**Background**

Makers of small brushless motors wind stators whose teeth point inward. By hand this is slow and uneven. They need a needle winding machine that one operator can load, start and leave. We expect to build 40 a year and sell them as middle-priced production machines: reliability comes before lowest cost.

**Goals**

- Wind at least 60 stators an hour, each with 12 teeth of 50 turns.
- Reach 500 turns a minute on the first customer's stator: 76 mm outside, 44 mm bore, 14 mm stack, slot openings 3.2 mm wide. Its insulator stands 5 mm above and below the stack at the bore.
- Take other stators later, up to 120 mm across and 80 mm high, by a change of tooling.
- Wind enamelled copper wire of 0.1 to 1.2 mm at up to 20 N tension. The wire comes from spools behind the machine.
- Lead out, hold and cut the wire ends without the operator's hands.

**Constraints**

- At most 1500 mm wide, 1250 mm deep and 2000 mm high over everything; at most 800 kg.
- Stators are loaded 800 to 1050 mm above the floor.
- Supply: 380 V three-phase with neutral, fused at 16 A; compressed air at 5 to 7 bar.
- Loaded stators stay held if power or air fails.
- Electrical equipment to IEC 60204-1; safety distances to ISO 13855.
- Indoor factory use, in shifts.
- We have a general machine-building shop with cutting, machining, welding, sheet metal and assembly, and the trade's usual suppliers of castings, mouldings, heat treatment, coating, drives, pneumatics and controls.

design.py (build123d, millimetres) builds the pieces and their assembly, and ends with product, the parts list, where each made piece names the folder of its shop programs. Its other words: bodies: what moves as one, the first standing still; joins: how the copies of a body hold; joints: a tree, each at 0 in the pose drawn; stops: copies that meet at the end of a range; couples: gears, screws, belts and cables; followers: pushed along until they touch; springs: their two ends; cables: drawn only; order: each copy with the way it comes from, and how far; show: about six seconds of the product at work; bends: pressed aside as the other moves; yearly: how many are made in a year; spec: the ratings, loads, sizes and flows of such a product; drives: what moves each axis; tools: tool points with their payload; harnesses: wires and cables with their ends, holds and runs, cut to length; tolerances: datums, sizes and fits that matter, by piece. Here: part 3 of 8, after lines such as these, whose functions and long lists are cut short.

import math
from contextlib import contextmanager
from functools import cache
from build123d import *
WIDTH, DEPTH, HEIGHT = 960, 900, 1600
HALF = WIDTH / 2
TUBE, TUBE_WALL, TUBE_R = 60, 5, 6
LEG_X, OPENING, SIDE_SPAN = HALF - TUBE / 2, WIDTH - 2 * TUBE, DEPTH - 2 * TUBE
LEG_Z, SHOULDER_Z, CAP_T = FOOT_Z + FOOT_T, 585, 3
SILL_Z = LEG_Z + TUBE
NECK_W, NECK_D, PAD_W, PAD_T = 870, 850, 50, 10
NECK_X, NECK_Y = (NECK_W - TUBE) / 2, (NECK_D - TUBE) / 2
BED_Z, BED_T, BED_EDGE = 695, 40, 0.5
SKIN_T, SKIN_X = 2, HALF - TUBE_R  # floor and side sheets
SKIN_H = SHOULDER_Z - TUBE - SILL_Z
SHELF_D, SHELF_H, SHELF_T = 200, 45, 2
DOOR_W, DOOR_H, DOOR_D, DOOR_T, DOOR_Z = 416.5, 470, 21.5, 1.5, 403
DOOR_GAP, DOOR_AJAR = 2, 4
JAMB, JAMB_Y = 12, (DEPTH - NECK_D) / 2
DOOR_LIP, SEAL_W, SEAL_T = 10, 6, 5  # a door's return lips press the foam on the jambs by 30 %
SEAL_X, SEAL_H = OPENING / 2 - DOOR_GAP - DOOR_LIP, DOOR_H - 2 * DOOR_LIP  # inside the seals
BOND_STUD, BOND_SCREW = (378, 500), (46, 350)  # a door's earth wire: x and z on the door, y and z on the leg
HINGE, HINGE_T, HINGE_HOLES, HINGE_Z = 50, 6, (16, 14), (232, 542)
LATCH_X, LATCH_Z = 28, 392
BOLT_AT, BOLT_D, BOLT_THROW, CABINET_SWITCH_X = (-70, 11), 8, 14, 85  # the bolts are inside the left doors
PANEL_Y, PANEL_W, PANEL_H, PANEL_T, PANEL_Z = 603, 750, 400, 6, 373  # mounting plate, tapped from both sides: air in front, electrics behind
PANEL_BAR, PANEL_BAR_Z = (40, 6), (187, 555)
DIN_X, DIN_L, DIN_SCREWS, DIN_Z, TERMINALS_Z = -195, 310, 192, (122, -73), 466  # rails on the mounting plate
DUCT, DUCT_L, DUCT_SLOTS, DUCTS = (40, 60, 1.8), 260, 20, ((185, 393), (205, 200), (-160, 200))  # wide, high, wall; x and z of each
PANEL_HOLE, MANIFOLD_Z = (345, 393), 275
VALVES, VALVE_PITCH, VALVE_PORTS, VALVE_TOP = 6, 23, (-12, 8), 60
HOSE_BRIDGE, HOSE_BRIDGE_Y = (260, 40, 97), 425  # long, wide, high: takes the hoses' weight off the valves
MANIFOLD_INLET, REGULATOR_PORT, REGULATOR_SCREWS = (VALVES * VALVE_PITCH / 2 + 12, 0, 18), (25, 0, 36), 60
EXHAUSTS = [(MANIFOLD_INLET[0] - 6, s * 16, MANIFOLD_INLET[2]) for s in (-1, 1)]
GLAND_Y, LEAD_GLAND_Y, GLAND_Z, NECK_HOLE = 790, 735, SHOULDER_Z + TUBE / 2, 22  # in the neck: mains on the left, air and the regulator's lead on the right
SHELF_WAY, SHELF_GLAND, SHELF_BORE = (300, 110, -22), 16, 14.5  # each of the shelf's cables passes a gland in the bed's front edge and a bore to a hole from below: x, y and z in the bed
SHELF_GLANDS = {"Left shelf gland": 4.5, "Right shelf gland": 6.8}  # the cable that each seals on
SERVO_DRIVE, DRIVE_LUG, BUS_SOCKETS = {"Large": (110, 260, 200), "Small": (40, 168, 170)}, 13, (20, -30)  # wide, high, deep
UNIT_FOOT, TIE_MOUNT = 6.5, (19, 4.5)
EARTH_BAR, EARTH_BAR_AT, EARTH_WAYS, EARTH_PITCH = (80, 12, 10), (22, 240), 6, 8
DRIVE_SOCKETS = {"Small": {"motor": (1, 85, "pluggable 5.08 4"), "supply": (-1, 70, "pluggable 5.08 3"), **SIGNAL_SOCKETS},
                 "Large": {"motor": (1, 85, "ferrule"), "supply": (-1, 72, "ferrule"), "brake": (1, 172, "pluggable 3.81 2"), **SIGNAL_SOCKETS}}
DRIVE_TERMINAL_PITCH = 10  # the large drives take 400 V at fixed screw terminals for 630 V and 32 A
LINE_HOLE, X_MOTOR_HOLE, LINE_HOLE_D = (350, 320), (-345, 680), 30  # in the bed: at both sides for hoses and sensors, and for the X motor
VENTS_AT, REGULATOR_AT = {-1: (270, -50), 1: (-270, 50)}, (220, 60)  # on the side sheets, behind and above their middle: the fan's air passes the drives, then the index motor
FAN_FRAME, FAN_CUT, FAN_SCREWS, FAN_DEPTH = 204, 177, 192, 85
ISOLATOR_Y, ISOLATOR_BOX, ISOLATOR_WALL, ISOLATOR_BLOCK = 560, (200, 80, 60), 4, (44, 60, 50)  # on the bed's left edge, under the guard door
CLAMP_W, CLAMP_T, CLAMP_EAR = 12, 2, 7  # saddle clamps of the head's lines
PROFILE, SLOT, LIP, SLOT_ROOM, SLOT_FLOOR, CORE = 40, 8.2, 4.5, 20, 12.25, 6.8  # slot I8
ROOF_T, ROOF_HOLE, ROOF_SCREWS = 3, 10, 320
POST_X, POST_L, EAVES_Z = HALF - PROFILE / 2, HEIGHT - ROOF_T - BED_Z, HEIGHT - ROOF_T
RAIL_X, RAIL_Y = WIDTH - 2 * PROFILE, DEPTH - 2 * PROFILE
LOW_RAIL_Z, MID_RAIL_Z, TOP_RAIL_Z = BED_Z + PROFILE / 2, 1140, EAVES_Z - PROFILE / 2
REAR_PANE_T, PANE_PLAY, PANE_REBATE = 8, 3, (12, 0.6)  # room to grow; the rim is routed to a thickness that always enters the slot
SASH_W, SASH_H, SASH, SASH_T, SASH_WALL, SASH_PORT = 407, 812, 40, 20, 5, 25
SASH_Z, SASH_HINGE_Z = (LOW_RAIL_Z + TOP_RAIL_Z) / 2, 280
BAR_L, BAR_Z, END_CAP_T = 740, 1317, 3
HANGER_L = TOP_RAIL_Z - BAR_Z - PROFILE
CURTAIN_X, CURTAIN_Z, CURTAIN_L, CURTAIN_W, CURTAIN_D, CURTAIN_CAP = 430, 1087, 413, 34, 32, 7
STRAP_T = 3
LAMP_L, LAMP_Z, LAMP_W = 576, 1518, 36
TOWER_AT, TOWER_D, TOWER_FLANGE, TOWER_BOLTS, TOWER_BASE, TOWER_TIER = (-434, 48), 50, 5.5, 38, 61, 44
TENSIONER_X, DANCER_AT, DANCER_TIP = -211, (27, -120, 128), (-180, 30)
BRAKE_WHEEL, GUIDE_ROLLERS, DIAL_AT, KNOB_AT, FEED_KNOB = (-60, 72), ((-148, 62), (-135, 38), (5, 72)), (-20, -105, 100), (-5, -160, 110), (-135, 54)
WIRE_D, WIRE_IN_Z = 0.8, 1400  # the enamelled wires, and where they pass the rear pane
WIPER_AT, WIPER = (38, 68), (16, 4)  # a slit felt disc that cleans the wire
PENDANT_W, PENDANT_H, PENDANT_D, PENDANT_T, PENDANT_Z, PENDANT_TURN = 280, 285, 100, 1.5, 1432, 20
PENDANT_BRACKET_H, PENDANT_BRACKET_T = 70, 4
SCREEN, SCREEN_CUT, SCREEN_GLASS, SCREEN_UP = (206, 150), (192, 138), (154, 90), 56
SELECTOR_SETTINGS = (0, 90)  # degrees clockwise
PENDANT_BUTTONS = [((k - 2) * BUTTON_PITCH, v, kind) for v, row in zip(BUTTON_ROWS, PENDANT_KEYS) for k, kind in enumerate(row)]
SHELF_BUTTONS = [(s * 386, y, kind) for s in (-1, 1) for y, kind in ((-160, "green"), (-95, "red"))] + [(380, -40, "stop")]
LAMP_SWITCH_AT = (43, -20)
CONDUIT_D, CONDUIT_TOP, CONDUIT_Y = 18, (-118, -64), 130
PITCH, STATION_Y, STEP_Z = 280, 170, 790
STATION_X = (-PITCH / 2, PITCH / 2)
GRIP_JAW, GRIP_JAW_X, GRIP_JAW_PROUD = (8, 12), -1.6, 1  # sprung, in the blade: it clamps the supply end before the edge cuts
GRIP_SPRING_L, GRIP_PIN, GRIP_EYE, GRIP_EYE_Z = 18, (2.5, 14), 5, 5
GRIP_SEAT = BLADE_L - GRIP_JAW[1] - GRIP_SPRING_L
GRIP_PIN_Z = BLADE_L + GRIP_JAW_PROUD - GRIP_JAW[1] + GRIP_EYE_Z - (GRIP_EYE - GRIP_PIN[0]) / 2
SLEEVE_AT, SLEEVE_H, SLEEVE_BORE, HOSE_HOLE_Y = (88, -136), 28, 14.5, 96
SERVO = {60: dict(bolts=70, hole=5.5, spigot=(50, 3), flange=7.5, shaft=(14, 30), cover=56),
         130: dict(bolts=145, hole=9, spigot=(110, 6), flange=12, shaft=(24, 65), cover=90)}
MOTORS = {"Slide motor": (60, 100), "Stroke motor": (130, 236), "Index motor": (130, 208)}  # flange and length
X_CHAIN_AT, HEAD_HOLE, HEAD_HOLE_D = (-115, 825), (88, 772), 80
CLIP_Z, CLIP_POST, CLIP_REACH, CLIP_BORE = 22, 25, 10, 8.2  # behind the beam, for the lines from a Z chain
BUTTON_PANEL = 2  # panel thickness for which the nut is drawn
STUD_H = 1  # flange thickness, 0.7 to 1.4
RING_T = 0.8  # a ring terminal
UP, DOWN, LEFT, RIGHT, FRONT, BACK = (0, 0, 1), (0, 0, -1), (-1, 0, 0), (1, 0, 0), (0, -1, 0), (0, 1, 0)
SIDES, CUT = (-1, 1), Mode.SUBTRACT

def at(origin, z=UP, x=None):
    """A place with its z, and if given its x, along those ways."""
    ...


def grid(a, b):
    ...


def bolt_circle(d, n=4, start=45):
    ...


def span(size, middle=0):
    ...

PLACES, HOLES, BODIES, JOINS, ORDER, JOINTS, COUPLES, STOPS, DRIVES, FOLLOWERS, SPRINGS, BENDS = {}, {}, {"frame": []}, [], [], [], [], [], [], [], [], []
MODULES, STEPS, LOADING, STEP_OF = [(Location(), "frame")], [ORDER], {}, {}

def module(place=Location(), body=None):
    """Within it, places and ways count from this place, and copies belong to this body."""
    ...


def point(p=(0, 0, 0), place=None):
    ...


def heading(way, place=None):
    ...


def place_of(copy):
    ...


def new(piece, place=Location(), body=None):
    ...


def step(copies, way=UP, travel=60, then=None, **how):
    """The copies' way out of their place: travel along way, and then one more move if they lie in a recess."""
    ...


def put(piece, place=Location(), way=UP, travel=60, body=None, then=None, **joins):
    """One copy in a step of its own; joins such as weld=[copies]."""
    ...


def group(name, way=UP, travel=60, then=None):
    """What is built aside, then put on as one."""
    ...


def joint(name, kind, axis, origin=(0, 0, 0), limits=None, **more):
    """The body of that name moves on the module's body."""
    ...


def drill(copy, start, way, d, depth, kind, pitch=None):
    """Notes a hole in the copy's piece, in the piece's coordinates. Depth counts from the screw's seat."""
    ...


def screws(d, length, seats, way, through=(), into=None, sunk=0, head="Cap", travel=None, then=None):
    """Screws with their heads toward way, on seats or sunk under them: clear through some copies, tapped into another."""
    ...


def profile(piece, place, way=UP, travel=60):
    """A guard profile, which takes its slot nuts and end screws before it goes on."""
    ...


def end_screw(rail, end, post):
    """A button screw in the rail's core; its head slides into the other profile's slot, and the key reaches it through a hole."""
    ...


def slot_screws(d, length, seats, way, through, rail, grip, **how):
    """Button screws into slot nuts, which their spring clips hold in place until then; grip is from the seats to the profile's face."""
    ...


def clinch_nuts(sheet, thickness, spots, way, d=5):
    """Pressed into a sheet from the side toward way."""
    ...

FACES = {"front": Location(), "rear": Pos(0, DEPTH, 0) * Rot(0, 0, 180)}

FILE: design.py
def lay_grip_jaw(n, blade):
    """A hardened plunger on a die spring, kept in the blade by a pin through its eye."""
    ends = [(GRIP_JAW_X, 0, GRIP_SEAT + z) for z in (0, GRIP_SPRING_L)]
    limits = GRIP_JAW_PROUD - GRIP_EYE + GRIP_PIN[0], GRIP_JAW_PROUD
    slide = joint(f"grip jaw {n}", "slide", UP, ends[1], limits)
    spring, jaw = put("Grip spring", Pos(ends[0])), put("Grip jaw", Pos(ends[1]), body=slide)
    keeper = put("Grip pin", at((-GRIP_PIN[1] / 2 - 0.5, 0, GRIP_PIN_Z), RIGHT), RIGHT, 20, press=[blade])
    SPRINGS.append({"copy": spring, "from": [MODULES[-1][1], point(ends[0])], "to": [slide, point(ends[1])]})
    STOPS.extend({"joint": slide, "at": end, "between": [jaw, keeper]} for end in limits)
    return slide, jaw


def lay_button(kind, panel, legend=False):
    """A 22 mm device in a panel whose face is z = 0."""
    up = 1 if legend or kind == "stop" else 0
    if up:
        put("Stop disc" if kind == "stop" else "Legend plate", Pos(0, 0, up), travel=20)
    unit, top = {"stop": ("Stop", "Stop knob"), "selector": ("Selector", "Selector knob")}.get(kind, ("Button", f"{kind.capitalize()} cap"))
    barrel = new(f"{unit} barrel", Pos(0, 0, up))
    n = len(PLACES[f"{unit} barrel"])
    setting = SELECTOR_SETTINGS[n - 1] if kind == "selector" else 0
    turn = joint(f"selector {n}", "hinge", UP, limits=(setting - 90, setting), holds_by=[f"{top}-{n}", barrel]) if kind == "selector" else None
    step([barrel, new(top, Pos(0, 0, up) * Rot(0, 0, -setting), turn)], travel=30)
    if unit == "Button":
        put("Button nut", Pos(0, 0, BUTTON_PANEL - panel), DOWN, 60)
    put(f"{unit} contacts", Pos(0, 0, up if unit == "Button" else -panel), DOWN, 60)


def lay_shelf():
    with module(Pos(0, 0, BED_Z)):
        for s, piece in zip(SIDES, SHELF_GLANDS):
            spot = (s * SHELF_WAY[0], 0, SHELF_WAY[2])
            put(piece, at(spot, FRONT, RIGHT), FRONT)
            drill("Bed-1", spot, BACK, SHELF_GLAND, 12, "tap", 1.5)
            drill("Bed-1", (spot[0], SHELF_WAY[1], -BED_T), UP, LINE_HOLE_D, BED_T + SHELF_WAY[2] + SHELF_GLAND / 2, "clear")
        shelf = put("Shelf", Pos(0, -SHELF_D / 2, 0), FRONT)
        screws(6, 16, [(x, -SHELF_T, -22) for x in range(-440, 441, 220)], FRONT, [shelf], "Bed-1", then=(0, 0, -60))
        for x, y, kind in SHELF_BUTTONS:
            with module(Pos(x, y, 0)):
                lay_button(kind, SHELF_T)
        put("Lamp switch", Pos(*LAMP_SWITCH_AT, 0), travel=30)
        put("Lamp switch nut", Pos(*LAMP_SWITCH_AT, -SHELF_T), DOWN, 30)


def lay_din_rail(place, row, plate):
    """Devices side by side."""
    with module(place):
        rail, x = put("DIN rail"), sum(DIN_DEVICES[piece][0] + 4 for piece in row) / 2 - 2
        screws(5, 8, [(s * DIN_SCREWS / 2, 0, 1) for s in SIDES], UP, [rail], plate, head="Button")
        for piece in row:
            wide = DIN_DEVICES[piece][0]
            put(piece, Pos(x - wide / 2, 0, 0), LEFT, x + DIN_L / 2 + 5, clamp=[rail])
            x -= wide + 4


def lay_gland(piece, tube, spot, way):
    """Screwed into a neck tube's outer wall; the line goes on through a hole in the inner one."""
    with module(at(spot, way)):
        put(piece)
        drill(tube, (0, 0, 0), DOWN, 20, TUBE_WALL + 1, "tap", 1.5)
        drill(tube, (0, 0, -TUBE), UP, NECK_HOLE, TUBE_WALL + 1, "clear")


ISOLATOR_PLACE = at((-HALF, ISOLATOR_Y, BED_Z - BED_T / 2), LEFT, FRONT)


def lay_isolator():
    long, _, deep = ISOLATOR_BOX
    with module(ISOLATOR_PLACE):
        box, _ = step([new("Isolator box"), new("Isolator contacts", Pos(0, 0, ISOLATOR_WALL))])
        screws(5, 12, [(x, 0, ISOLATOR_WALL) for x in span(long - 60)], UP, [box], "Bed-1", travel=deep + 15)
        for s in SIDES:
            put("Cable gland", at((s * long / 2, 0, deep / 2), (s, 0, 0)), (s, 0, 0))
            drill(box, (s * long / 2, 0, deep / 2), (-s, 0, 0), 20, ISOLATOR_WALL + 3, "tap", 1.5)


def lay_isolator_lid():
    with module(ISOLATOR_PLACE * Pos(0, 0, ISOLATOR_BOX[2])):
        turn = joint("isolator", "hinge", UP, limits=(0, 90), holds_by=["Isolator knob-1", "Isolator front-1"])
        step([new("Isolator front"), new("Isolator knob", body=turn)], travel=30)


def lay_cabinet():
    for piece, spot in (("Head grommet", HEAD_HOLE), ("Motor grommet", X_MOTOR_HOLE), ("Left grommet", (-LINE_HOLE[0], LINE_HOLE[1])), ("Right grommet", LINE_HOLE),
                        *[("Hose grommet", (x + SLEEVE_AT[0], HOSE_HOLE_Y)) for x in STATION_X]):
        with right_after("Bed-1"):
            put(piece, Pos(*spot, BED_Z), travel=30, press=["Bed-1"])
    for s, piece, y in ((-1, "Cable gland", GLAND_Y), (1, "Hose gland", GLAND_Y), (1, "Lead gland", LEAD_GLAND_Y)):
        lay_gland(piece, "Right neck tube-1" if s > 0 else "Left neck tube-1", (s * NECK_W / 2, y, GLAND_Z), (s, 0, 0))
    put("Neck bush", at((TUBE - NECK_W / 2, GLAND_Y, GLAND_Z), RIGHT), RIGHT, 40, then=(0, 0, -120), snap=["Left neck tube-1"])  # keeps the mains cable off the tube's edge
    lay_isolator()
    with module(Pos(0, DEPTH / 2, SILL_Z + SKIN_H / 2)):
        for s, piece in zip(SIDES, ("Filter fan", "Outlet filter")):
            with module(at((s * SKIN_X, *VENTS_AT[s]), (s, 0, 0), (0, s, 0))):
                screws(4, 10, [(u, v, 5) for u, v in grid(FAN_SCREWS, FAN_SCREWS)], UP, [put(piece, travel=FAN_DEPTH + 15)], head="Button")
        with module(at((SKIN_X, *REGULATOR_AT), RIGHT, BACK)):  # outside: it is read, set, locked off and drained with the doors shut
            screws(5, 12, [(u, 0, UNIT_FOOT) for u in span(REGULATOR_SCREWS)], UP, [put("Filter regulator")])
    with module(at((0, PANEL_Y + PANEL_T, PANEL_Z), BACK, LEFT)):
        with group("mounting plate", BACK, JAMB / 2, (0, 0, 400)):
            plate = put("Mounting plate")
            for piece, x, holes in (("Large servo drive", 285, grid(94, 245.6)), ("Large servo drive", 160, grid(94, 245.6)),
                                    ("Small servo drive", 70, [(0, -78), (0, 78)]), ("Small servo drive", 15, [(0, -78), (0, 78)])):
                screws(5, 12, [(x + u, 20 + v, UNIT_FOOT) for u, v in holes], UP, [put(piece, Pos(x, 20, 0))], plate)
            for y, row in zip(DIN_Z, DIN_ROWS):
                lay_din_rail(Pos(DIN_X, y, 0), row, plate)
            lay_din_rail(at((0, TERMINALS_Z - PANEL_Z, -PANEL_T), DOWN, LEFT), ["Terminal row"], plate)
            for x, z in DUCTS:
                screws(4, 8, [(s * (DUCT_L / 2 - 50) - x, z + 12 - PANEL_Z, DUCT[2]) for s in SIDES], UP, [put("Wiring duct", Pos(-x, z - PANEL_Z, 0))], plate, head="Button", travel=70)
            with module(Pos(-EARTH_BAR_AT[0], EARTH_BAR_AT[1] - PANEL_Z, 0)):
                screws(5, 12, [(s * (EARTH_BAR[0] / 2 - 6), 0, 5) for s in SIDES], UP, [put("Earth bar")], plate)
            put("Panel bush", Pos(-PANEL_HOLE[0], PANEL_HOLE[1] - PANEL_Z, 0), snap=[plate])
            with module(at((0, MANIFOLD_Z - PANEL_Z, -PANEL_T), DOWN, LEFT)):
                screws(5, 12, [(u, v, UNIT_FOOT) for u, v in grid(VALVES * VALVE_PITCH + 32, 30)], UP, [put("Valve manifold")], plate)
                for port in EXHAUSTS:
                    put("Silencer", at(port, RIGHT, BACK), RIGHT, 10)
        for bar, z in enumerate(PANEL_BAR_Z, 1):
            screws(6, 16, [(s * 350, z - PANEL_Z, 0) for s in SIDES], UP, [plate], f"Panel bar-{bar}")
    for n, (place, doors) in enumerate(zip(FACES.values(), ([1], SIDES)), 1):  # behind the front door that opens first, and behind both rear doors
        for s in doors:
            with module(place * at((s * CABINET_SWITCH_X, 0, SHOULDER_Z), DOWN, LEFT)):
                screws(4, 25, [(u, 40, 16) for u in span(20)], UP, [put("Cabinet switch", travel=20)], f"Neck cross tube-{n}")


def lay_earth_stud(sheet, place):
    """A weld stud, masked from the paint; its nut holds a ring terminal whose wire leaves along x."""
    with module(place):
        stud = put("Earth stud", travel=30, weld=[sheet])
        put("Earth nut", Pos(0, 0, STUD_H + RING_T), travel=30)
    return stud


def lay_hinge(door, fasten_fixed, fasten_moving):
    """A hinge about z whose leaves lie on y = HINGE_T, the door's toward +x."""
    step([new("Hinge frame leaf"), new("Hinge door leaf", Rot(0, 0, -door[1]), door[0])], FRONT, 20)
    fasten_fixed([(-HINGE_HOLES[0], 3, s * HINGE_HOLES[1]) for s in SIDES])
    with module(Rot(0, 0, -door[1]), door[0]):
        fasten_moving([(HINGE_HOLES[0], 3, s * HINGE_HOLES[1]) for s in SIDES])


def lay_doors():
    hinge_x = (OPENING - DOOR_GAP) / 2
    for n, (face, place) in enumerate(FACES.items(), 1):
        with module(place * Pos(0, JAMB_Y, DOOR_Z)):
            across = [put("Long door seal", Pos(0, 0, z), FRONT, glue=[f"{bar}-{n}"]) for z, bar in zip(span(SEAL_H + SEAL_W), ("Door sill", "Neck cross tube"))]
            upright = {s: put("Short door seal", Pos(s * (SEAL_X + SEAL_W / 2), 0, 0), FRONT, glue=[f"Door jamb-{2 * n - (s < 0)}"]) for s in SIDES}
        for s, side in ((1, "right"), (-1, "left")):
            ajar = DOOR_AJAR if (face, side) == ("front", "right") else 0
            first = {f"{face} bolt": -BOLT_THROW} if s < 0 else {"rear latch": -90} if face == "rear" else None
            leg, pin = f"{side.capitalize()} leg-{3 - n}", Pos(s * hinge_x, -HINGE_T, 0)
            with module(place):
                with module(at((s * 30, 0, SHOULDER_Z), DOWN, LEFT)):
                    catch = put("Door catch", travel=20)
                    screws(5, 12, [(u, 40, 6) for u in (-12, 12)], UP, [catch], f"Neck cross tube-{n}")
                body = joint(f"{face} {side} door", "hinge", (0, 0, s), pin.position, (-ajar, 180 - ajar), **({"after": first} if first else {}))
                with group(body, *([FRONT] if s > 0 else [UP, 8, (0, -60, 0)])), module(pin * Rot(0, 0, s * ajar) * pin.inverse(), body):
                    door = put(f"{side.capitalize()} door", at((s * (OPENING / 2 - DOOR_GAP - DOOR_W / 2), 0, DOOR_Z), FRONT, RIGHT))
                    clinch_nuts(door, DOOR_T, [(s * (hinge_x - HINGE_HOLES[0]), DOOR_T, z + k * HINGE_HOLES[1]) for z in HINGE_Z for k in SIDES], BACK)
                    stud = lay_earth_stud(door, at((s * BOND_STUD[0], DOOR_T, BOND_STUD[1]), BACK, DOWN))
                    (lay_latch if s > 0 else lay_bolt)(face)
                    if s < 0:  # between the doors, up to the seals on sill and neck
                        BENDS.append([put("Middle door seal", Pos(DOOR_W + DOOR_GAP - OPENING / 2, JAMB_Y - SEAL_T - SEAL_W / 2, DOOR_Z), RIGHT, glue=[door]), f"Right door-{n}"])
                STOPS.append({"joint": body, "at": -ajar, "between": [door, catch]})
                BENDS.extend([seal, door] for seal in (*across, upright[s]))
                for z in HINGE_Z:
                    with module(pin * at((0, 0, z), (0, 0, -s), (-s, 0, 0))):
                        lay_hinge((body, ajar), lambda seats: screws(5, 8, seats, FRONT, into=leg, head="Button"), lambda seats: screws(5, 8, seats, FRONT, head="Button"))
                wire_door(body, s, stud, leg)


def lay_latch(face):
    """Quarter-turn handle; its cam goes behind the other door."""
    shut = 90 * (face == "rear")
    with module(at((LATCH_X, 0, LATCH_Z), FRONT, RIGHT)):
        turn = joint(f"{face} latch", "hinge", DOWN, limits=(-shut, 90 - shut), holds_by=[f"Latch handle-{1 + bool(shut)}", f"Latch plate-{1 + bool(shut)}"],
                     **({} if shut else {"after": {"front right door": -DOOR_AJAR}}))
        step([new("Latch plate"), new("Latch handle", Rot(0, 0, -shut), turn)])
        put("Latch nut", Pos(0, 0, -DOOR_T), DOWN)
        put("Latch cam", Rot(0, 0, -shut), DOWN, body=turn)


def lay_bolt(face):
    """It drops through the door's flange into the bottom rail, and stands shot."""
    n, low = 1 + (face == "rear"), DOOR_Z - DOOR_H / 2
    for copy, z, wall in ((f"Left door-{n}", low + DOOR_T, DOOR_T), (f"Bottom cross rail-{3 - n}", SILL_Z, TUBE_WALL + 1)):
        drill(copy, (*BOLT_AT, z), DOWN, BOLT_D + 1, wall, "clear")
    with module(Pos(*BOLT_AT, low + 5)):
        slide = joint(f"{face} bolt", "slide", DOWN, limits=(-BOLT_THROW, 0), holds_by=[f"Door bolt-{n}", f"Bolt housing-{n}"])
        unit = step([new("Bolt housing"), new("Door bolt", Pos(0, 0, -BOLT_THROW), slide)], UP, BOLT_THROW + 10, (0, 40, 0))
    JOINS.append([unit[0], f"Left door-{n}", "weld"])
    STOPS.extend({"joint": slide, "at": end, "between": unit} for end in (-BOLT_THROW, 0))


def lay_slot_cover(rail, room, middle=0):
    """Clipped into the front slot, a little shorter than its room. Its middle counts from the profile's."""
    place = place_of(rail)
    put(f"Slot cover {int(room) - 2}", at(Vector(point((0, 0, middle), place)) - (0, PROFILE / 2, 0), FRONT, heading(UP, place)), FRONT, 30, snap=[rail])


def lay_pane(piece, tape, travel=60):
    """Foam tape on its edge keeps a pane from rattling and lets it grow"""
    with group(f"{piece.lower()} {len(PLACES.get(piece, [])) + 1}", UP, travel):
        pane = put(piece)
        put(tape, glue=[pane])
    return pane

def lay_guard():
    ends = (PROFILE / 2, DEPTH - PROFILE / 2)
    posts = {}
    for s, side in zip(SIDES, ("left", "right")):
        for y, end in zip(ends, ("Front", "Rear")):
            posts[s, y] = profile(f"{end} {side} post", Pos(s * POST_X, y, (BED_Z + EAVES_Z) / 2))
            screws(8, 40, [(s * POST_X, y, BED_Z - BED_T)], DOWN, ["Bed-1"], posts[s, y], sunk=20)

    def cross_rail(y, z):
        rail = profile("Cross rail", at((0, y, z), RIGHT, BACK), travel=EAVES_Z - z + 30)
        for s in SIDES:
            end_screw(rail, s * RAIL_X / 2, posts[s, y])
        return rail

    def side_rail(piece, s, z, *how):
        rail = profile(piece, at((s * POST_X, DEPTH / 2, z), BACK, (s, 0, 0)), *how)
        for k, y in zip(SIDES, ends):
            end_screw(rail, k * RAIL_Y / 2, posts[s, y])
        return rail

    sills = {s: side_rail("Side sill", s, LOW_RAIL_Z, UP, 920) for s in SIDES}
    for piece, low, high in (("Lower rear pane", LOW_RAIL_Z, MID_RAIL_Z), ("Upper rear pane", MID_RAIL_Z, TOP_RAIL_Z)):
        mid_rail = cross_rail(ends[1], low)
        with module(Pos(0, ends[1], low + PROFILE / 2 - SLOT_FLOOR)):
            pane = lay_pane(piece, piece + " tape", EAVES_Z - low)
    for k in range(2):
        put("Eyelet", at((TENSIONER_X + DANCER_AT[0] + k * PITCH, ends[1] + REAR_PANE_T / 2, WIRE_IN_Z), BACK), BACK, glue=[pane])
    eaves = {y: cross_rail(y, TOP_RAIL_Z) for y in ends}
    with group("roof frame", UP, 320):
        bar = profile("Tensioner bar", at((0, DEPTH / 2, BAR_Z), RIGHT, BACK))
        hangers = [profile("Hanger", Pos(s * (BAR_L - PROFILE) / 2, DEPTH / 2, (BAR_Z + TOP_RAIL_Z) / 2), (s, 0, 0), 50) for s in SIDES]
        ridge = profile("Roof rail", at((0, DEPTH / 2, TOP_RAIL_Z), RIGHT, BACK), RIGHT, RAIL_X)
        tops = {s: side_rail("Side top rail", s, TOP_RAIL_Z, BACK, 450) for s in SIDES}
    for s, hanger in zip(SIDES, hangers):
        end_screw(hanger, HANGER_L / 2, ridge)
        end_screw(hanger, -HANGER_L / 2, bar)
        end_screw(ridge, s * RAIL_X / 2, tops[s])
        with module(at((s * BAR_L / 2, DEPTH / 2, BAR_Z), (s, 0, 0), BACK)):
            screws(8, 16, [(0, 0, END_CAP_T)], UP, [put("End cap", travel=15)], bar, head="Button")
        lay_slot_cover(hanger, HANGER_L)
        lay_slot_cover(posts[s, ends[1]], POST_L - 2 * PROFILE)
    for rail, room in ((bar, BAR_L), (posts[-1, ends[0]], POST_L), *[(rail, RAIL_X) for rail in (mid_rail, *eaves.values(), ridge)]):
        lay_slot_cover(rail, room)
    below = PENDANT_Z - PENDANT_H / 2 - BED_Z
    lay_slot_cover(posts[1, ends[0]], below, (below - POST_L) / 2)
    lay_slot_cover(posts[1, ends[0]], PENDANT_H - 2 * PENDANT_BRACKET_H, below + (PENDANT_H - POST_L) / 2)
    under = EAVES_Z - PROFILE
    for s in SIDES:
        with module(at((s * RAIL_X / 2, ends[0], under), DOWN, (-s, 0, 0))):
            gusset = put("Corner bracket", way=RIGHT, travel=20)
            slot_screws(6, 16, [(24, 0, 5)], UP, [gusset], eaves[ends[0]], 5, travel=55)
            slot_screws(6, 16, [(5, 0, 24)], RIGHT, [gusset], posts[s, ends[0]], 5, travel=55)
    for n in (1, 2):
        with module(Pos(TENSIONER_X + (n - 1) * PITCH, DEPTH / 2, BAR_Z + PROFILE / 2)):
            arm = joint(f"dancer {n}", "hinge", RIGHT, DANCER_AT, (0, 30), holds_by=[f"Dancer arm-{n}", f"Tensioner-{n}"])
            unit = step([new("Tensioner"), new("Tensioner dial"), new("Tensioner knob"), new("Tensioner wheel"), new("Dancer arm", Pos(DANCER_AT), arm),
                         *[new("Tensioner roller", Pos(DANCER_AT[0], y, z)) for y, z in GUIDE_ROLLERS],
                         new("Tensioner roller", Pos(DANCER_AT) * Pos(0, *DANCER_TIP), arm),
                         new("Felt wiper", at((DANCER_AT[0], *WIPER_AT), RIGHT))], UP, 20)
            JOINS.extend([part, unit[0], "press"] for part in unit[1:4])
            for s in SIDES:
                slot_screws(6, 20, [(s * 27, 0, 12)], UP, unit[:1], bar, 12, sunk=3, then=(s * 40, 0, 0))
    with group("work lamp", DOWN, 20), module(Pos(0, ends[0], LAMP_Z)):
        lamp, diffuser = step([new("Lamp housing"), new("Lamp tube")])
        JOINS.append([diffuser, lamp, "glue"])
        for s in SIDES:
            hook = put("Lamp bracket", at((s * LAMP_L / 2, 0, 0), UP, (s, 0, 0)), (s, 0, 0))
            screws(4, 10, [(s * (LAMP_L / 2 + STRAP_T), v, 0) for v in (-8, 8)], (s, 0, 0), [hook], lamp, head="Button")
    for n, s in enumerate(SIDES, 1):
        slot_screws(6, 14, [(s * (LAMP_L / 2 + 20), ends[0], under - STRAP_T)], DOWN, [f"Lamp bracket-{n}"], eaves[ends[0]], STRAP_T)
        with module(at((s * CURTAIN_X, -STRAP_T, CURTAIN_Z), (0, 0, s), (s, 0, 0))):
            with group(f"light curtain {n}", FRONT):
                curtain, *sealed = step([new("Curtain bar"), new("Curtain window"), *[new("Curtain cap", Pos(0, 0, k * (CURTAIN_L - CURTAIN_CAP) / 2)) for k in SIDES]])
                JOINS.extend([part, curtain, "glue"] for part in sealed)
                straps = {z: put("Curtain strap", Pos(0, 0, z), BACK) for z in (-150, 150)}
                for z, strap in straps.items():
                    screws(4, 10, [(-7, STRAP_T, v) for v in span(14, z)], BACK, [strap], curtain, head="Button")
            for z, strap in straps.items():
                slot_screws(6, 14, [(RAIL_X / 2 - CURTAIN_X - STRAP_T, STRAP_T + PROFILE / 2, z)], LEFT, [strap], posts[s, ends[0]], STRAP_T, travel=60)
        lay_side(s, posts[s, ends[0]], posts[s, ends[1]], sills[s], tops[s])
    with group("roof"):
        roof = put("Roof", Pos(0, 0, EAVES_Z))
        put("Roof bush", at((*TOWER_AT, EAVES_Z), DOWN), DOWN, snap=[roof])
        with module(Pos(*TOWER_AT, HEIGHT)):
            tower = step([new("Tower base"), *[new(f"Tower {colour} tier", Pos(0, 0, TOWER_BASE + k * TOWER_TIER)) for k, colour in enumerate(("green", "amber", "red"))]])
            bolts = bolt_circle(TOWER_BOLTS, 3, 90)
            screws(3, 12, [(x, y, -ROOF_T) for x, y in bolts], DOWN, [roof, tower[0]], head="Sunk")  # flush over the profiles
            step([new("Nut M3", Pos(x, y, TOWER_FLANGE)) for x, y in bolts], travel=8)
    for rail, spots in [(eaves[y], [(x, y) for x in span(ROOF_SCREWS)]) for y in ends] + [(tops[s], [(s * POST_X, DEPTH / 2)]) for s in SIDES]:
        slot_screws(6, 14, [(x, y, HEIGHT) for x, y in spots], UP, [roof], rail, ROOF_T)
    for (s, y), post in posts.items():
        screws(8, 16, [(s * POST_X, y, HEIGHT)], UP, [roof], post, head="Button")
    return posts[1, ends[0]]


def lay_window(rail_piece, *stile_pieces):
    """A framed pane in the plane y = 0."""
    with module(at((0, 0, 0), heading(UP), RIGHT) * Pos(0, 0, -PANE_PLAY / 2)):  # it stands in the lower groove
        lay_pane("Side pane", "Side pane tape")
    rails = {k: put(rail_piece, at((0, 0, k * SASH_H / 2), (k, 0, 0), (0, 0, -k)), (0, 0, k)) for k in SIDES}
    stiles = {k: put(piece, at((k * SASH_W / 2, 0, 0), (0, 0, -k), (-k, 0, 0)), (k, 0, 0)) for k, piece in zip(SIDES, stile_pieces)}
    for k, stile in stiles.items():
        for j, rail in rails.items():
            screws(6, 35, [(k * SASH_W / 2, 0, j * (SASH_H / 2 - SASH_PORT))], (k, 0, 0), [stile], rail, sunk=18)
    return rails, stiles


def lay_side(s, front_post, rear_post, sill, top):
    """A fixed window in front and an interlocked door behind. x runs to the front, -y outward."""
    side, middle = "right" if s > 0 else "left", (SASH_W + DOOR_GAP) / 2
    with module(at((s * RAIL_X / 2, DEPTH / 2, LOW_RAIL_Z), UP, (0, s, 0))):
        switch = put("Door switch", travel=50)
        slot_screws(5, 16, [(k * 14, 6, 0) for k in SIDES], BACK, [switch], sill, 6)
    with module(at((s * HALF, DEPTH / 2, SASH_Z), (0, 0, -s), FRONT)):
        with group(f"{side} window", FRONT), module(Pos(middle, SASH_T / 2, 0)):
            rails, _ = lay_window("Window rail", "Window stile", "Window stile")
        for k, frame in ((s, sill), (-s, top)):
            for x in span(300, middle):
                strap = put("Window strap", Pos(x, 0, k * (SASH_H / 2 + 7.5)), FRONT, 10)
                slot_screws(5, 14, [(x, -STRAP_T, k * (TOP_RAIL_Z - SASH_Z))], FRONT, [strap], frame, STRAP_T)
                screws(5, 8, [(x, -STRAP_T, k * (SASH_H / 2 - 10))], FRONT, [strap], rails[k], head="Button")
        pin = (HINGE_HOLES[0] - (RAIL_Y + PROFILE) / 2, -HINGE_T, 0)
        body = joint(f"{side} guard door", "hinge", DOWN, pin, (0, 180))
        with group(body, FRONT), module(Pos(-middle, SASH_T / 2, 0), body):
            _, stiles = lay_window("Door rail", "Hinge stile", "Handle stile")
            with module(Pos(SASH_W / 2 - 10, -SASH_T / 2, 0)):
                screws(5, 8, [(0, -3, k * 55) for k in SIDES], FRONT, [put("Door handle", way=FRONT)], stiles[1], head="Button")
            with module(Pos(SASH_W / 2 - 11, SASH_T / 2, s * (SASH_Z - LOW_RAIL_Z - 76))):
                screws(4, 16, [(0, 13, k * 11) for k in SIDES], BACK, [put("Door magnet", way=BACK)], stiles[1], sunk=2)
        STOPS.append({"joint": body, "at": 0, "between": [stiles[1], switch]})
        for k in SIDES:
            with module(Pos(pin) * Pos(0, 0, k * SASH_HINGE_Z)):
                lay_hinge((body, 0), lambda seats: slot_screws(5, 14, seats, FRONT, [], rear_post, 3), lambda seats: screws(5, 8, seats, FRONT, into=stiles[-1], head="Button"))


PENDANT = Pos(HALF + 1, 0, PENDANT_Z) * Rot(0, 0, -PENDANT_TURN) * at((PENDANT_BRACKET_T + PENDANT_W / 2, -2, 0), FRONT, RIGHT)


def lay_pendant(post):
    with group("pendant", RIGHT, 100):
        with module(PENDANT):
            box = put("Pendant box")
        brackets = {z: put("Pendant bracket", Pos(HALF + 1, 0, z), LEFT, weld=[box]) for z in span(PENDANT_H - PENDANT_BRACKET_H, PENDANT_Z)}
        with module(PENDANT):
            lay_earth_stud(box, at((PENDANT_T - PENDANT_W / 2, 45, -65), RIGHT, FRONT))
            with module(at((CONDUIT_TOP[0], -PENDANT_H / 2, CONDUIT_TOP[1]), FRONT)):
                put("Conduit gland", travel=20)
                put("Conduit gland nut", Pos(0, 0, -PENDANT_T), DOWN, 20)
            screen, glass = step([new("Screen housing", Pos(0, SCREEN_UP, 0)), new("Screen glass", Pos(0, SCREEN_UP, 0))])
            JOINS.append([glass, screen, "glue"])
            for s in SIDES:
                clamp = put("Screen clamp", Pos(0, SCREEN_UP, 0) * Rot(0, 0, 90 - 90 * s), DOWN)
                screws(4, 10, [(s * (SCREEN_CUT[0] / 2 - 10), SCREEN_UP + v, -37) for v in (-40, 40)], DOWN, [clamp], screen)
            for u, v, kind in PENDANT_BUTTONS:
                with module(Pos(u, v, 0)):
                    lay_button(kind, PENDANT_T, legend=True)
    for middle, bracket in brackets.items():
        slot_screws(6, 14, [(POST_X, -PENDANT_BRACKET_T, z) for z in span(PENDANT_BRACKET_H / 2, middle)], FRONT, [bracket], post, PENDANT_BRACKET_T)
    lay_gland("Conduit gland", "Right neck tube-1", (NECK_W / 2, CONDUIT_Y, GLAND_Z), RIGHT)


def lay_pendant_back():
    with module(PENDANT):
        seats = {s: [Vector(u, s * PENDANT_H / 2, 10 - PENDANT_D) for u in (-70, 70)] for s in SIDES}
        with group("pendant back", DOWN):
            back = put("Pendant back", at((0, 0, -PENDANT_D), DOWN, LEFT))
            for s in SIDES:
                clinch_nuts(back, PENDANT_T, [spot - (0, s * 2 * PENDANT_T, 0) for spot in seats[s]], (0, -s, 0))
        for s in SIDES:
            screws(5, 8, seats[s], (0, s, 0), ["Pendant box-1"], head="Button")


DIN_DEVICES = {"Breaker": (54, 85, 75, [3]), "Contactor": (45, 80, 90, [3, 4]), "Power supply": (40, 125, 115, [6]), "Mains filter": (60, 95, 90, [4]),  # wide, high, deep, and the terminals a side in each tier
               "Control breaker": (18, 85, 75, [1]), "Power terminals": (62, 60, 58, [12] * 2), "Controller": (130, 100, 80, [24]), "Safety relay": (25, 100, 115, [4] * 3),
               "Input module": (45, 100, 80, [10]), "Terminal row": (260, 50, 64, [50] * 3)}
DIN_ROWS = (("Breaker", "Mains filter", "Contactor", "Contactor", "Control breaker", "Power supply"), ("Power terminals", "Controller", "Input module", "Safety relay", "Safety relay"))
STOP_RELAY, GUARD_RELAY = "Safety relay-1", "Safety relay-2"
POWER_BLOCKS = ("L15", "L15", "L25", "L25", "L35", "L35", "L36", "N", "N", "PE", "PE", "PE")  # the power terminals; like ones are bridged
TERMINAL_IN, TIER = 28, 11  # a rail device's wire entries: behind its front, and from tier to tier


def entries(piece, side):
    """A rail device's wire entries on its upper (1) or lower (-1) side, by column and tier."""
    wide, high, deep, tiers = DIN_DEVICES[piece]
    return {(k, tier): ((k + 0.5) * wide / poles - wide / 2, side * high / 2, deep - TERMINAL_IN - tier * TIER) for tier, poles in enumerate(tiers) for k in range(poles)}



HARNESSES = []
STAND_OFF = {"ferrule": 5, "screw": 2, "ring": 11, "M23": 64, "M17": 52, "M8": 32, "RJ45": 22, "D-sub": 34, "pluggable": 10, "Micro-Fit": 8}  # from a socket's mouth to the free cable
CORE_COLOURS = ("brown", "blue", "black", "white", "grey", "pink", "red", "violet", "green", "yellow", "orange", "turquoise", "white-green")
POWER_COLOURS, NET_COLOURS = ("brown", "black", "grey", "blue", "green-yellow"), {"PE": "green-yellow", "N0": "blue", "N": "blue"}
SENSOR_LEAD, SWITCH_LEAD, ENCODER_CABLE = ("3x0.14 chain cable", 3.5), ("2x0.08 chain cable", 2.6), ("6x0.14 screened twisted chain cable", 5.5)
MOTOR_CABLE = {60: ("4x0.5 screened chain cable", 6.2), 130: ("4x1 screened chain cable", 7.5)}
STANDARD_PINS = {"M8 4": "1342", "M23 6": "126345"}  # in the order of the cores. IEC 60947-5-2: brown, blue, black, white; motor plug 5 + PE: U, V, W, earth, brake plus and minus
CONTROLLER_USED = 18  # terminals in each of its two rows
SYSTEM_CABLE = {3: ("3x0.25 cable", 4), 5: ("5x0.14 cable", 4)}  # in the cabinet, by their cores
MAINS_AMPS, MOTOR_AMPS = 11.5, {60: 2.8, 130: 7.5}  # 6.8 kW at 380 V and a power factor of 0.9
LOGIC_AMPS, BRAKE_AMPS = 0.5, 0.9  # at 24 V
DRIVE_STOP = ("quick stop", "STO A", "STO B")  # from the guard relay to every drive: the first opens at once, safe torque off 0.05 s later
ROW_COLUMNS = {"Valves": range(5), "Left": range(5, 16), "Head": range(16, 23), "Right": range(23, 50)}  # of the terminal row
ROW_BRIDGES, ROW_EARTH = {"+24V": (2, range(5, 48)), "0V": (1, range(11, 27))}, range(48, 50)  # tier and columns that a plug-in bridge joins; the earth terminals, which the rail joins
HOSES = {4: "blue PU hose 4x2.5", 6: "blue PU hose 6x4", 8: "blue PU hose 8x5"}
VALVE_USES = ("left unclamp", "gripper 1", "tilt 1", "tilt 2", "gripper 2", "right unclamp")
UNCLAMP_LINES = {"Left": ((-368, 318, 742), ((-410, 305, 757), (-1, -0.9, 0.3)), ((-405, 260, 782), (-430, 272, 774))),  # from the bed's hole: a point, the fork, a point on each hose
                 "Right": ((375, 300, 750), ((425, 255, 765), (0.4, -1, 0.2)), ((400, 208, 778), (435, 208, 776)))}
FIELD_NETS = []  # what the field harnesses bring to the terminal row
LINKED_NETS = []  # those that come twice, from devices in series
CLAMPED = {}  # the net in each wire entry of a rail device


def row_potential(column, tier):
    """What a terminal of the row is bridged to; a signal's terminal stands alone."""
    return "PE" if column in ROW_EARTH else next((net for net, (level, columns) in ROW_BRIDGES.items() if tier == level and column in columns), None)


def row_net(side, entry, net):
    """The net that an entry of the row takes: its bridge's, any signal from the field above, or below what the field has brought."""
    return row_potential(*entry) or (CLAMPED.get(("Terminal row-1", 1, entry)) if side < 0 else net if net not in (*ROW_BRIDGES, "PE") else None)


def valve_port(valve, k):
    return (valve - (VALVES - 1) / 2) * VALVE_PITCH, VALVE_PORTS[k], VALVE_TOP


def plug_bases(size, length):
    """Along a servo motor: power and encoder."""
    return -0.55 * length, 0.45 * SERVO[size]["cover"] - length


def body_of(copy):
    return next(body for body, members in BODIES.items() if copy in members)


@contextmanager
def right_after(copy):
    """What is put within it goes on straight after that copy."""
    STEPS.append([{}])
    yield
    steps, host = STEP_OF[copy]
    place = steps.index(host) + 1
    steps[place:place] = STEPS.pop()[1:]


class Harness:
    """Ends and holds by name, the runs between them, and what these carry. Pins count up at each end, unless its socket has a standard order."""

    def __init__(self, name):
        self.words = {"name": name, "after": ORDER[-1]["put"][0], "ends": {}, "holds": {}, "runs": [], "wires": [], "cables": []}
        self.nodes, self.pins, self.clamps = {}, {}, {}
        HARNESSES.append(self.words)

    def end(self, name, copy, spot, out, by="lead", row=None, **more):
        """Spot, out and row are in the copy's own coordinates."""
        place = place_of(copy) if copy else Location()
        self.words["ends"][name] = {**({"on": copy} if copy else {}), "by": by, "at": point(spot, place), "along" if by == "strip" else "out": heading(out, place), **({"row": heading(row, place)} if row else {}), **more}
        way = Vector(heading(out, place))
        self.nodes[name] = (Vector(point(spot, place)) + way * STAND_OFF.get(by.split()[0], 0), way)
        return name

    def terminals(self, name, copy, side, columns=None, tier=None):
        """Ferrules in the upper (1) or lower (-1) side of a rail device, crimped once the wires are laid. Each gets an entry of its own."""
        free = {(k, level): spot for (k, level), spot in sorted(entries(copy.rpartition("-")[0], side).items()) if k in (columns or [k]) and tier in (None, level)}
        self.clamps[name] = copy, side, free
        return self.end(name, copy, sum(map(Vector, free.values()), Vector()) / len(free), (0, side, 0), "ferrule", RIGHT, pins={}, fitted_in_place=True)

    def socket(self, name, drive, use):
        size = drive.split()[0]
        side, depth, by = DRIVE_SOCKETS[size][use]
        how = {"pitch": DRIVE_TERMINAL_PITCH} if by == "ferrule" else {"keyed": "label"}
        return self.end(name, drive, (0, side * (SERVO_DRIVE[size][1] / 2 - DRIVE_LUG), depth), (0, side, 0), by, UP, fitted_in_place=True, **how)

    def fork(self, name, spot, along, **how):
        """A breakout, or with "by" or "tie" a hold on a piece."""
        self.words["holds"][name] = {**how, "at": point(spot), "along": heading(along)}
        self.nodes[name] = (Vector(point(spot)), Vector(heading(along)))
        return name

    def tie(self, name, copy, spot, way, along, bundle, after=None, then=None):
        """A cable tie on a mount that is stuck to a face of the copy."""
        with right_after(after or copy):
            mount = put("Tie mount", at(spot, way, along), way, 15, body_of(copy), then, glue=[copy])
        return self.fork(name, Vector(spot) + Vector(way) * (TIE_MOUNT[1] + bundle / 2), along, tie=mount)

    def clamp(self, name, copy, spot, way, along, bundle):
        """A saddle clamp on two screws, where the lines move."""
        with right_after(copy), module(at(spot, way, along), body_of(copy)):
            clamp = put(f"Saddle clamp {bundle}", travel=30)
            screws(4, 6, [(0, y, CLAMP_T) for y in span(bundle + 2 * CLAMP_EAR)], UP, into=copy, head="Button", travel=30)
            return self.fork(name, (0, 0, CLAMP_T + bundle / 2), RIGHT, by=clamp)

    def clip(self, name, copy, spot, way, aside):
        """A P-clip whose screw lies aside of the bundle."""
        with right_after(copy), module(at(spot, way, -Vector(aside)) * Pos(-CLIP_REACH, 0, 0), body_of(copy)):
            clip = put("Cable clip", travel=30)
            screws(4, 6, [(0, 0, 2)], UP, into=copy, head="Button", travel=30)
            return self.fork(name, (CLIP_REACH, 0, CLIP_BORE / 2 + 1), BACK, by=clip)

    def run(self, *via, length=None, **how):
        """Names and points in turn. A free length is that of the smooth line through its points, unless it is given."""
        route, spots = [via[0]], []
        for item in via[1:]:
            if isinstance(item, str):
                line = [self.nodes[route[-1]][0], *map(Vector, spots), self.nodes[item][0]]
                ways = [self.nodes[name][1] * (1 if "out" in self.words["ends"].get(name, ()) or self.nodes[name][1].dot(near - spot) >= 0 else -1) for name, spot, near in ((route[-1], *line[:2]), (item, *line[:-3:-1]))]
                route += [length or math.ceil(Spline(*line, tangents=(ways[0], -ways[1])).length - 0.01), *spots, item]
                spots = []
            else:
                spots.append(point(item))
        self.words["runs"].append({"via": route, **{word.rstrip("_"): value for word, value in how.items()}})

    def duct(self, n, inlet, ends, deep, aside, **how):
        """A bundle in a duct, deep above its floor and aside of its middle, from the side of the inlet. Each end's wires leave by the nearest slot. Returns the first and last fork."""
        (middle, z), y = DUCTS[n - 1], PANEL_Y + PANEL_T + deep
        along, reach = math.copysign(1, middle - self.nodes[inlet][0].X), DUCT_L // DUCT_SLOTS // 2
        places = {end: middle + DUCT_SLOTS * max(-reach, min(reach, round((self.nodes[end][0].X - middle) / DUCT_SLOTS))) for end in ends}
        row = sorted(set(places.values()), reverse=along < 0)
        forks = {x: self.fork(f"duct {n} at {x}", (x - 14 * along, y, z + aside), RIGHT) for x in row[:-1]}
        for end, x in places.items():
            spot, lead = self.nodes[end][0], [forks[x]] if x in forks else [forks[row[-2]], (x - 14 * along, y, z + aside)]
            self.run(*lead, (x, min((y + spot.Y) / 2, y - deep + 47), z + math.copysign(DUCT[0] / 2, spot.Z - z)), end, **how)
        self.run(*forks.values(), in_=f"Wiring duct-{n}")
        return forks[row[0]], forks[row[-2]]

    def earth(self, name, copy, spot, way, out, after=None, **how):
        """A ring terminal under an earth screw."""
        with right_after(after or copy):
            screws(5, 10, [Vector(spot) + Vector(way) * RING_T], way, into=copy, head="Earth", **how)
        place = place_of(copy).inverse() * MODULES[-1][0]
        return self.end(name, copy, point(spot, place), heading(out, place), "ring M5", heading(way, place))

    def pin(self, end, net):
        self.pins[end] = self.pins.get(end, 0) + 1
        second = end == "row" and net in FIELD_NETS and net not in (*ROW_BRIDGES, "PE")  # these gather at the row's right end
        if second:
            LINKED_NETS.append(net)
        elif end == "row" and net not in FIELD_NETS:
            FIELD_NETS.append(net)
        if end in self.clamps:
            copy, side, free = self.clamps[end]
            through = {"Power terminals-1": lambda entry: POWER_BLOCKS[entry[0]], "Terminal row-1": lambda entry: row_net(side, entry, net)}
            entry = next(entry for entry in sorted(free, reverse=second) if (copy, side, entry) not in CLAMPED and (copy not in through or through[copy](entry) == net))
            CLAMPED[copy, side, entry] = net
            self.words["ends"][end]["pins"][str(self.pins[end])] = point(free[entry], place_of(copy))
        order = STANDARD_PINS.get(self.words["ends"].get(end, {}).get("by"))
        return order[self.pins[end] - 1] if order else str(self.pins[end])

    def wires(self, a, b, kind, amps, *nets):
        for net in nets:
            colour = NET_COLOURS.get(net, kind.split()[-1])
            self.words["wires"].append([net, f"{a}.{self.pin(a, net)}", f"{b}.{self.pin(b, net)}", f"{kind.rpartition(' ')[0]} {colour}", amps * (net != "PE")])

    def cable(self, a, b, kind, d, amps, *nets):
        cores = [[net, self.pin(a, net), self.pin(b, net), NET_COLOURS.get(net, colour), amps * (net != "PE")] for net, colour in zip(nets, POWER_COLOURS if "PE" in nets else CORE_COLOURS)]
        self.words["cables"].append({"kind": kind, "d": d, "from": a, "to": b, **({"cores": cores} if cores else {})})

    def stripped(self, strip, mm2, d, amps, cores):
        """A cable from the terminal row to where its jacket ends; each core, given as net and end, goes on from there."""
        self.cable("row", strip, f"{len(cores)}x{mm2} cable", d, amps, *[net for net, _ in cores])
        self.pins[strip] = 0
        for (net, end), colour in zip(cores, CORE_COLOURS):
            self.wires(strip, end, f"{mm2} mm2 {colour}", amps, net)

    def hose(self, a, b, d):
        self.cable(a, b, HOSES[d], d, 0)

    def bridge(self, x, along):
        """The tie that holds a bundle of hoses in front of the valves."""
        return self.tie("bridge", "Hose bridge-1", (x, HOSE_BRIDGE_Y, SILL_Z + SKIN_T + HOSE_BRIDGE[2]), UP, tuple(Vector(along).normalized()), 14, "Side pad-2")

    def cylinder_line(self, use, k, fitting, outlet, d, breakout):
        """A hose from a cylinder's speed control to its valve; returns the cylinder's end."""
        port, valve = self.end(f"{use} {'AB'[k]}", fitting, outlet, RIGHT, "fitting"), self.end(f"valve {use} {'AB'[k]}", "Valve manifold-1", valve_port(VALVE_USES.index(use), k), UP, "fitting")
        self.run(breakout, valve)
        self.hose(port, valve, d)
        return port

    def switch(self, name, copy, spot, out):
        self.cable(self.end(name, copy, spot, out), "row", *SWITCH_LEAD, 0.01, "+24V", name)
        return name

    def home_sensor(self, name, n):
        self.cable(self.end(name, f"Home sensor-{n}", (0, 0, 50), UP), "row", *SENSOR_LEAD, 0.02, "+24V", "0V", name)
        return name

    def servo(self, axis, motor, drive, out=BACK):
        """Power and encoder cable; the small motors come with theirs."""
        size, length = MOTORS[motor.rpartition("-")[0]]
        for use, z, plug in zip(("motor", "encoder"), plug_bases(size, length), ("M23 6", "M17 12")):
            spot = Vector(0, size / 2, z) + Vector(out) * 0.15 * size + Vector(BACK) * 4.5 * (out != BACK)
            self.end(f"{axis} {use}", motor, spot, out, plug if size > 60 else "lead", UP)
        self.cable(self.socket(f"{axis} drive", drive, "motor"), f"{axis} motor", *MOTOR_CABLE[size], MOTOR_AMPS[size], *[f"{axis} {phase}" for phase in "UVW"], "PE")
        self.cable(self.socket(f"{axis} feedback", drive, "encoder"), f"{axis} encoder", *ENCODER_CABLE, 0.2, *[f"{axis} {net}" for net in ("5V", "GND", "D+", "D-", "BAT+", "BAT-")])


def wire_power():
    """Mains to the drives, the 24 V supply and the fan."""
    phases, rear = lambda stage: [f"L{k}{stage}" for k in (1, 2, 3)], PANEL_Y + PANEL_T

    def isolator(h, s):
        with module(ISOLATOR_PLACE):
            h.fork("box", (s * (ISOLATOR_BOX[0] / 2 + 20), 0, ISOLATOR_BOX[2] / 2), RIGHT, by=f"Cable gland-{2 + (s > 0)}")
        h.run("box", h.end("isolator out" if s < 0 else "isolator in", "Isolator contacts-1", (s * ISOLATOR_BLOCK[0] / 2, 0, ISOLATOR_BOX[2] / 2 - ISOLATOR_WALL), (s, 0, 0), "ferrule", BACK,
                           pitch=ISOLATOR_BLOCK[1] / 5, fitted_in_place=True))
        return "box"

    h, outside = Harness("Supply"), -HALF - ISOLATOR_BOX[2] / 2
    h.run(h.end("supply", None, (outside, ISOLATOR_Y - 200, GLAND_Z - 40), UP, "open"), isolator(h, 1))
    h.cable("supply", "isolator in", "5x2.5 cable", 10.6, MAINS_AMPS, *phases(""), "N0", "PE")
    h = Harness("Mains")
    h.fork("gland", (-NECK_W / 2 - 20, GLAND_Y, GLAND_Z), RIGHT, by="Cable gland-1")
    h.end("inlet", None, (-335, 750, 578), (0, -0.8, -1), "strip")
    h.run(isolator(h, -1), (outside - 8, GLAND_Y - 35, GLAND_Z + 25), "gland", (-365, GLAND_Y, GLAND_Z), "inlet")
    top = [h.tie(f"top {k}", "Mounting plate-1", (x, rear, 562), BACK, RIGHT, across) for k, (x, across) in enumerate(((-290, 12), (-160, 12), (-30, 12), (45, 17), (105, 16), (180, 13), (250, 8)))]
    h.run("inlet", (-332, 710, 552), (-325, 650, 556), *top[:3], h.fork("down", (-10, rear + 12.5, 562), RIGHT), *top[3:])
    h.run(top[1], (-225, 630, 590), h.earth("bed earth", "Bed-1", (-250, 680, BED_Z - BED_T), DOWN, FRONT, travel=90))
    h.run(top[0], (-340, 622, 600), h.earth("frame earth", "Left neck tube-1", (TUBE / 2 - NECK_X, 670, GLAND_Z), RIGHT, FRONT, after="Side pad-2"))
    chain = (("breaker", "Breaker-1", 3), ("filter", "Mains filter-1", 4), ("K1", "Contactor-1", 5), ("K2", "Contactor-2", 5), ("control breaker", "Control breaker-1", 6), ("supply", "Power supply-1", 6))
    for name, copy, above in chain:
        h.run(top[above], h.terminals(name + " in", copy, 1, tier=0))
    h.run("down", (20, rear + 15, 535), h.tie("riser", "Mounting plate-1", (22, rear, 460), BACK, UP, 18), h.fork("tee", (22, rear + 15, 425), UP))
    h.run("tee", h.duct(1, "tee", [h.terminals(name + " out", copy, -1, tier=0) for name, copy, _ in chain[:-1]], 42, 2)[0])
    h.run("tee", (30, rear + 18, 378), (56, rear + 22, 361), h.terminals("feed", "Power terminals-1", 1))
    h.run("tee", h.tie("foot", "Mounting plate-1", (EARTH_BAR_AT[0], rear, 315), BACK, UP, 11), h.end("earth bar", "Earth bar-1", (0, EARTH_BAR[1] / 2, EARTH_BAR[2] / 2), BACK, "ferrule", RIGHT, pitch=EARTH_PITCH))
    h.run(top[3], h.earth("filter earth", "Mains filter-1", point((8, DIN_DEVICES["Mains filter"][1] / 2, 25), place_of("Mains filter-1")), UP, LEFT))
    h.cable("isolator out", "inlet", "5x2.5 cable", 10.6, MAINS_AMPS, *phases(1), "N0", "PE")
    heavy, light = "2.5 mm2 black", "1 mm2 black"
    h.pins["inlet"] = 0  # the cable's cores go on from here
    h.wires("inlet", "breaker in", heavy, MAINS_AMPS, *phases(1))
    h.wires("inlet", "filter in", heavy, 5, "N0")
    h.wires("filter out", "feed", heavy, 5, "N")
    for stage, (a, b) in enumerate(zip(("breaker", "filter", "K1", "K2"), ("filter in", "K1 in", "K2 in", "feed")), 2):
        h.wires(a + " out", b, heavy, MAINS_AMPS, *phases(stage))
    for end in ("inlet", "feed", "filter earth", "frame earth", "bed earth"):
        h.wires(end, "earth bar", heavy, 0, "PE")
    h.words["wires"].append(["L33", "K1 in.3", f"control breaker in.{h.pin('control breaker in', 'L33')}", heavy, 1.3])  # a contactor's main clamps are made for two like wires
    h.wires("control breaker out", "feed", light, 1.3, "L36")
    h.wires("feed", "supply in", light, 1.2, "L36", "N")
    h.wires("earth bar", "supply in", light, 0, "PE")
    h = Harness("Drive supply")
    drives = [h.socket(drive, drive, "supply") for drive in ("Small servo drive-2", "Small servo drive-1", "Large servo drive-2", "Large servo drive-1")]
    first, last = h.duct(3, h.terminals("share", "Power terminals-1", -1), drives, 30, -2, cover="ties")
    h.run("share", (55, rear + 28, 236), first)
    h.run(last, (-300, rear + 30, 200), h.end("fan", "Filter fan-1", (FAN_CUT / 2 - 8, 12 - FAN_CUT / 2, -FAN_DEPTH), DOWN))
    h.wires("share", "fan", light, 0.1, "L36", "N", "PE")
    for drive, nets, amps in zip(drives, (["L15", "N"], ["L25", "N"], phases(5), phases(5)), (2.5, 2.5, 5.2, 5.2)):
        h.wires("share", drive, heavy, amps, *nets, "PE")


def wire_links():
    """Link wires under the terminal row close the guard chain, the stop chain and the work lamp's circuit, and earth the 0 V."""
    row = "Terminal row-1"
    for name, stops, drop in (("Guard links", False, (0, -32, -34)), ("Stop links", True, (0, -10, -18))):
        h, nets = Harness(name), [net for net in LINKED_NETS if net.startswith("stop") == stops]
        pairs = [sorted(column for (copy, side, (column, _)), clamped in CLAMPED.items() if (copy, side, clamped) == (row, 1, net)) for net in nets]
        pairs += [(ROW_BRIDGES["0V"][1][0], ROW_EARTH[0])] * (not stops)
        a, b = (h.nodes[h.terminals(end, row, -1, columns)][0] for end, columns in zip(("first", "second"), zip(*pairs)))
        h.run("first", (a + b) / 2 + drop, "second", cover="ties")
        h.wires("first", "second", "0.5 mm2 blue", 0.7, *nets)
        if not stops:
            h.words["wires"].append(["0V>PE", f"first.{h.pin('first', '0V')}", f"second.{h.pin('second', 'PE')}", "1 mm2 green-yellow", 0])
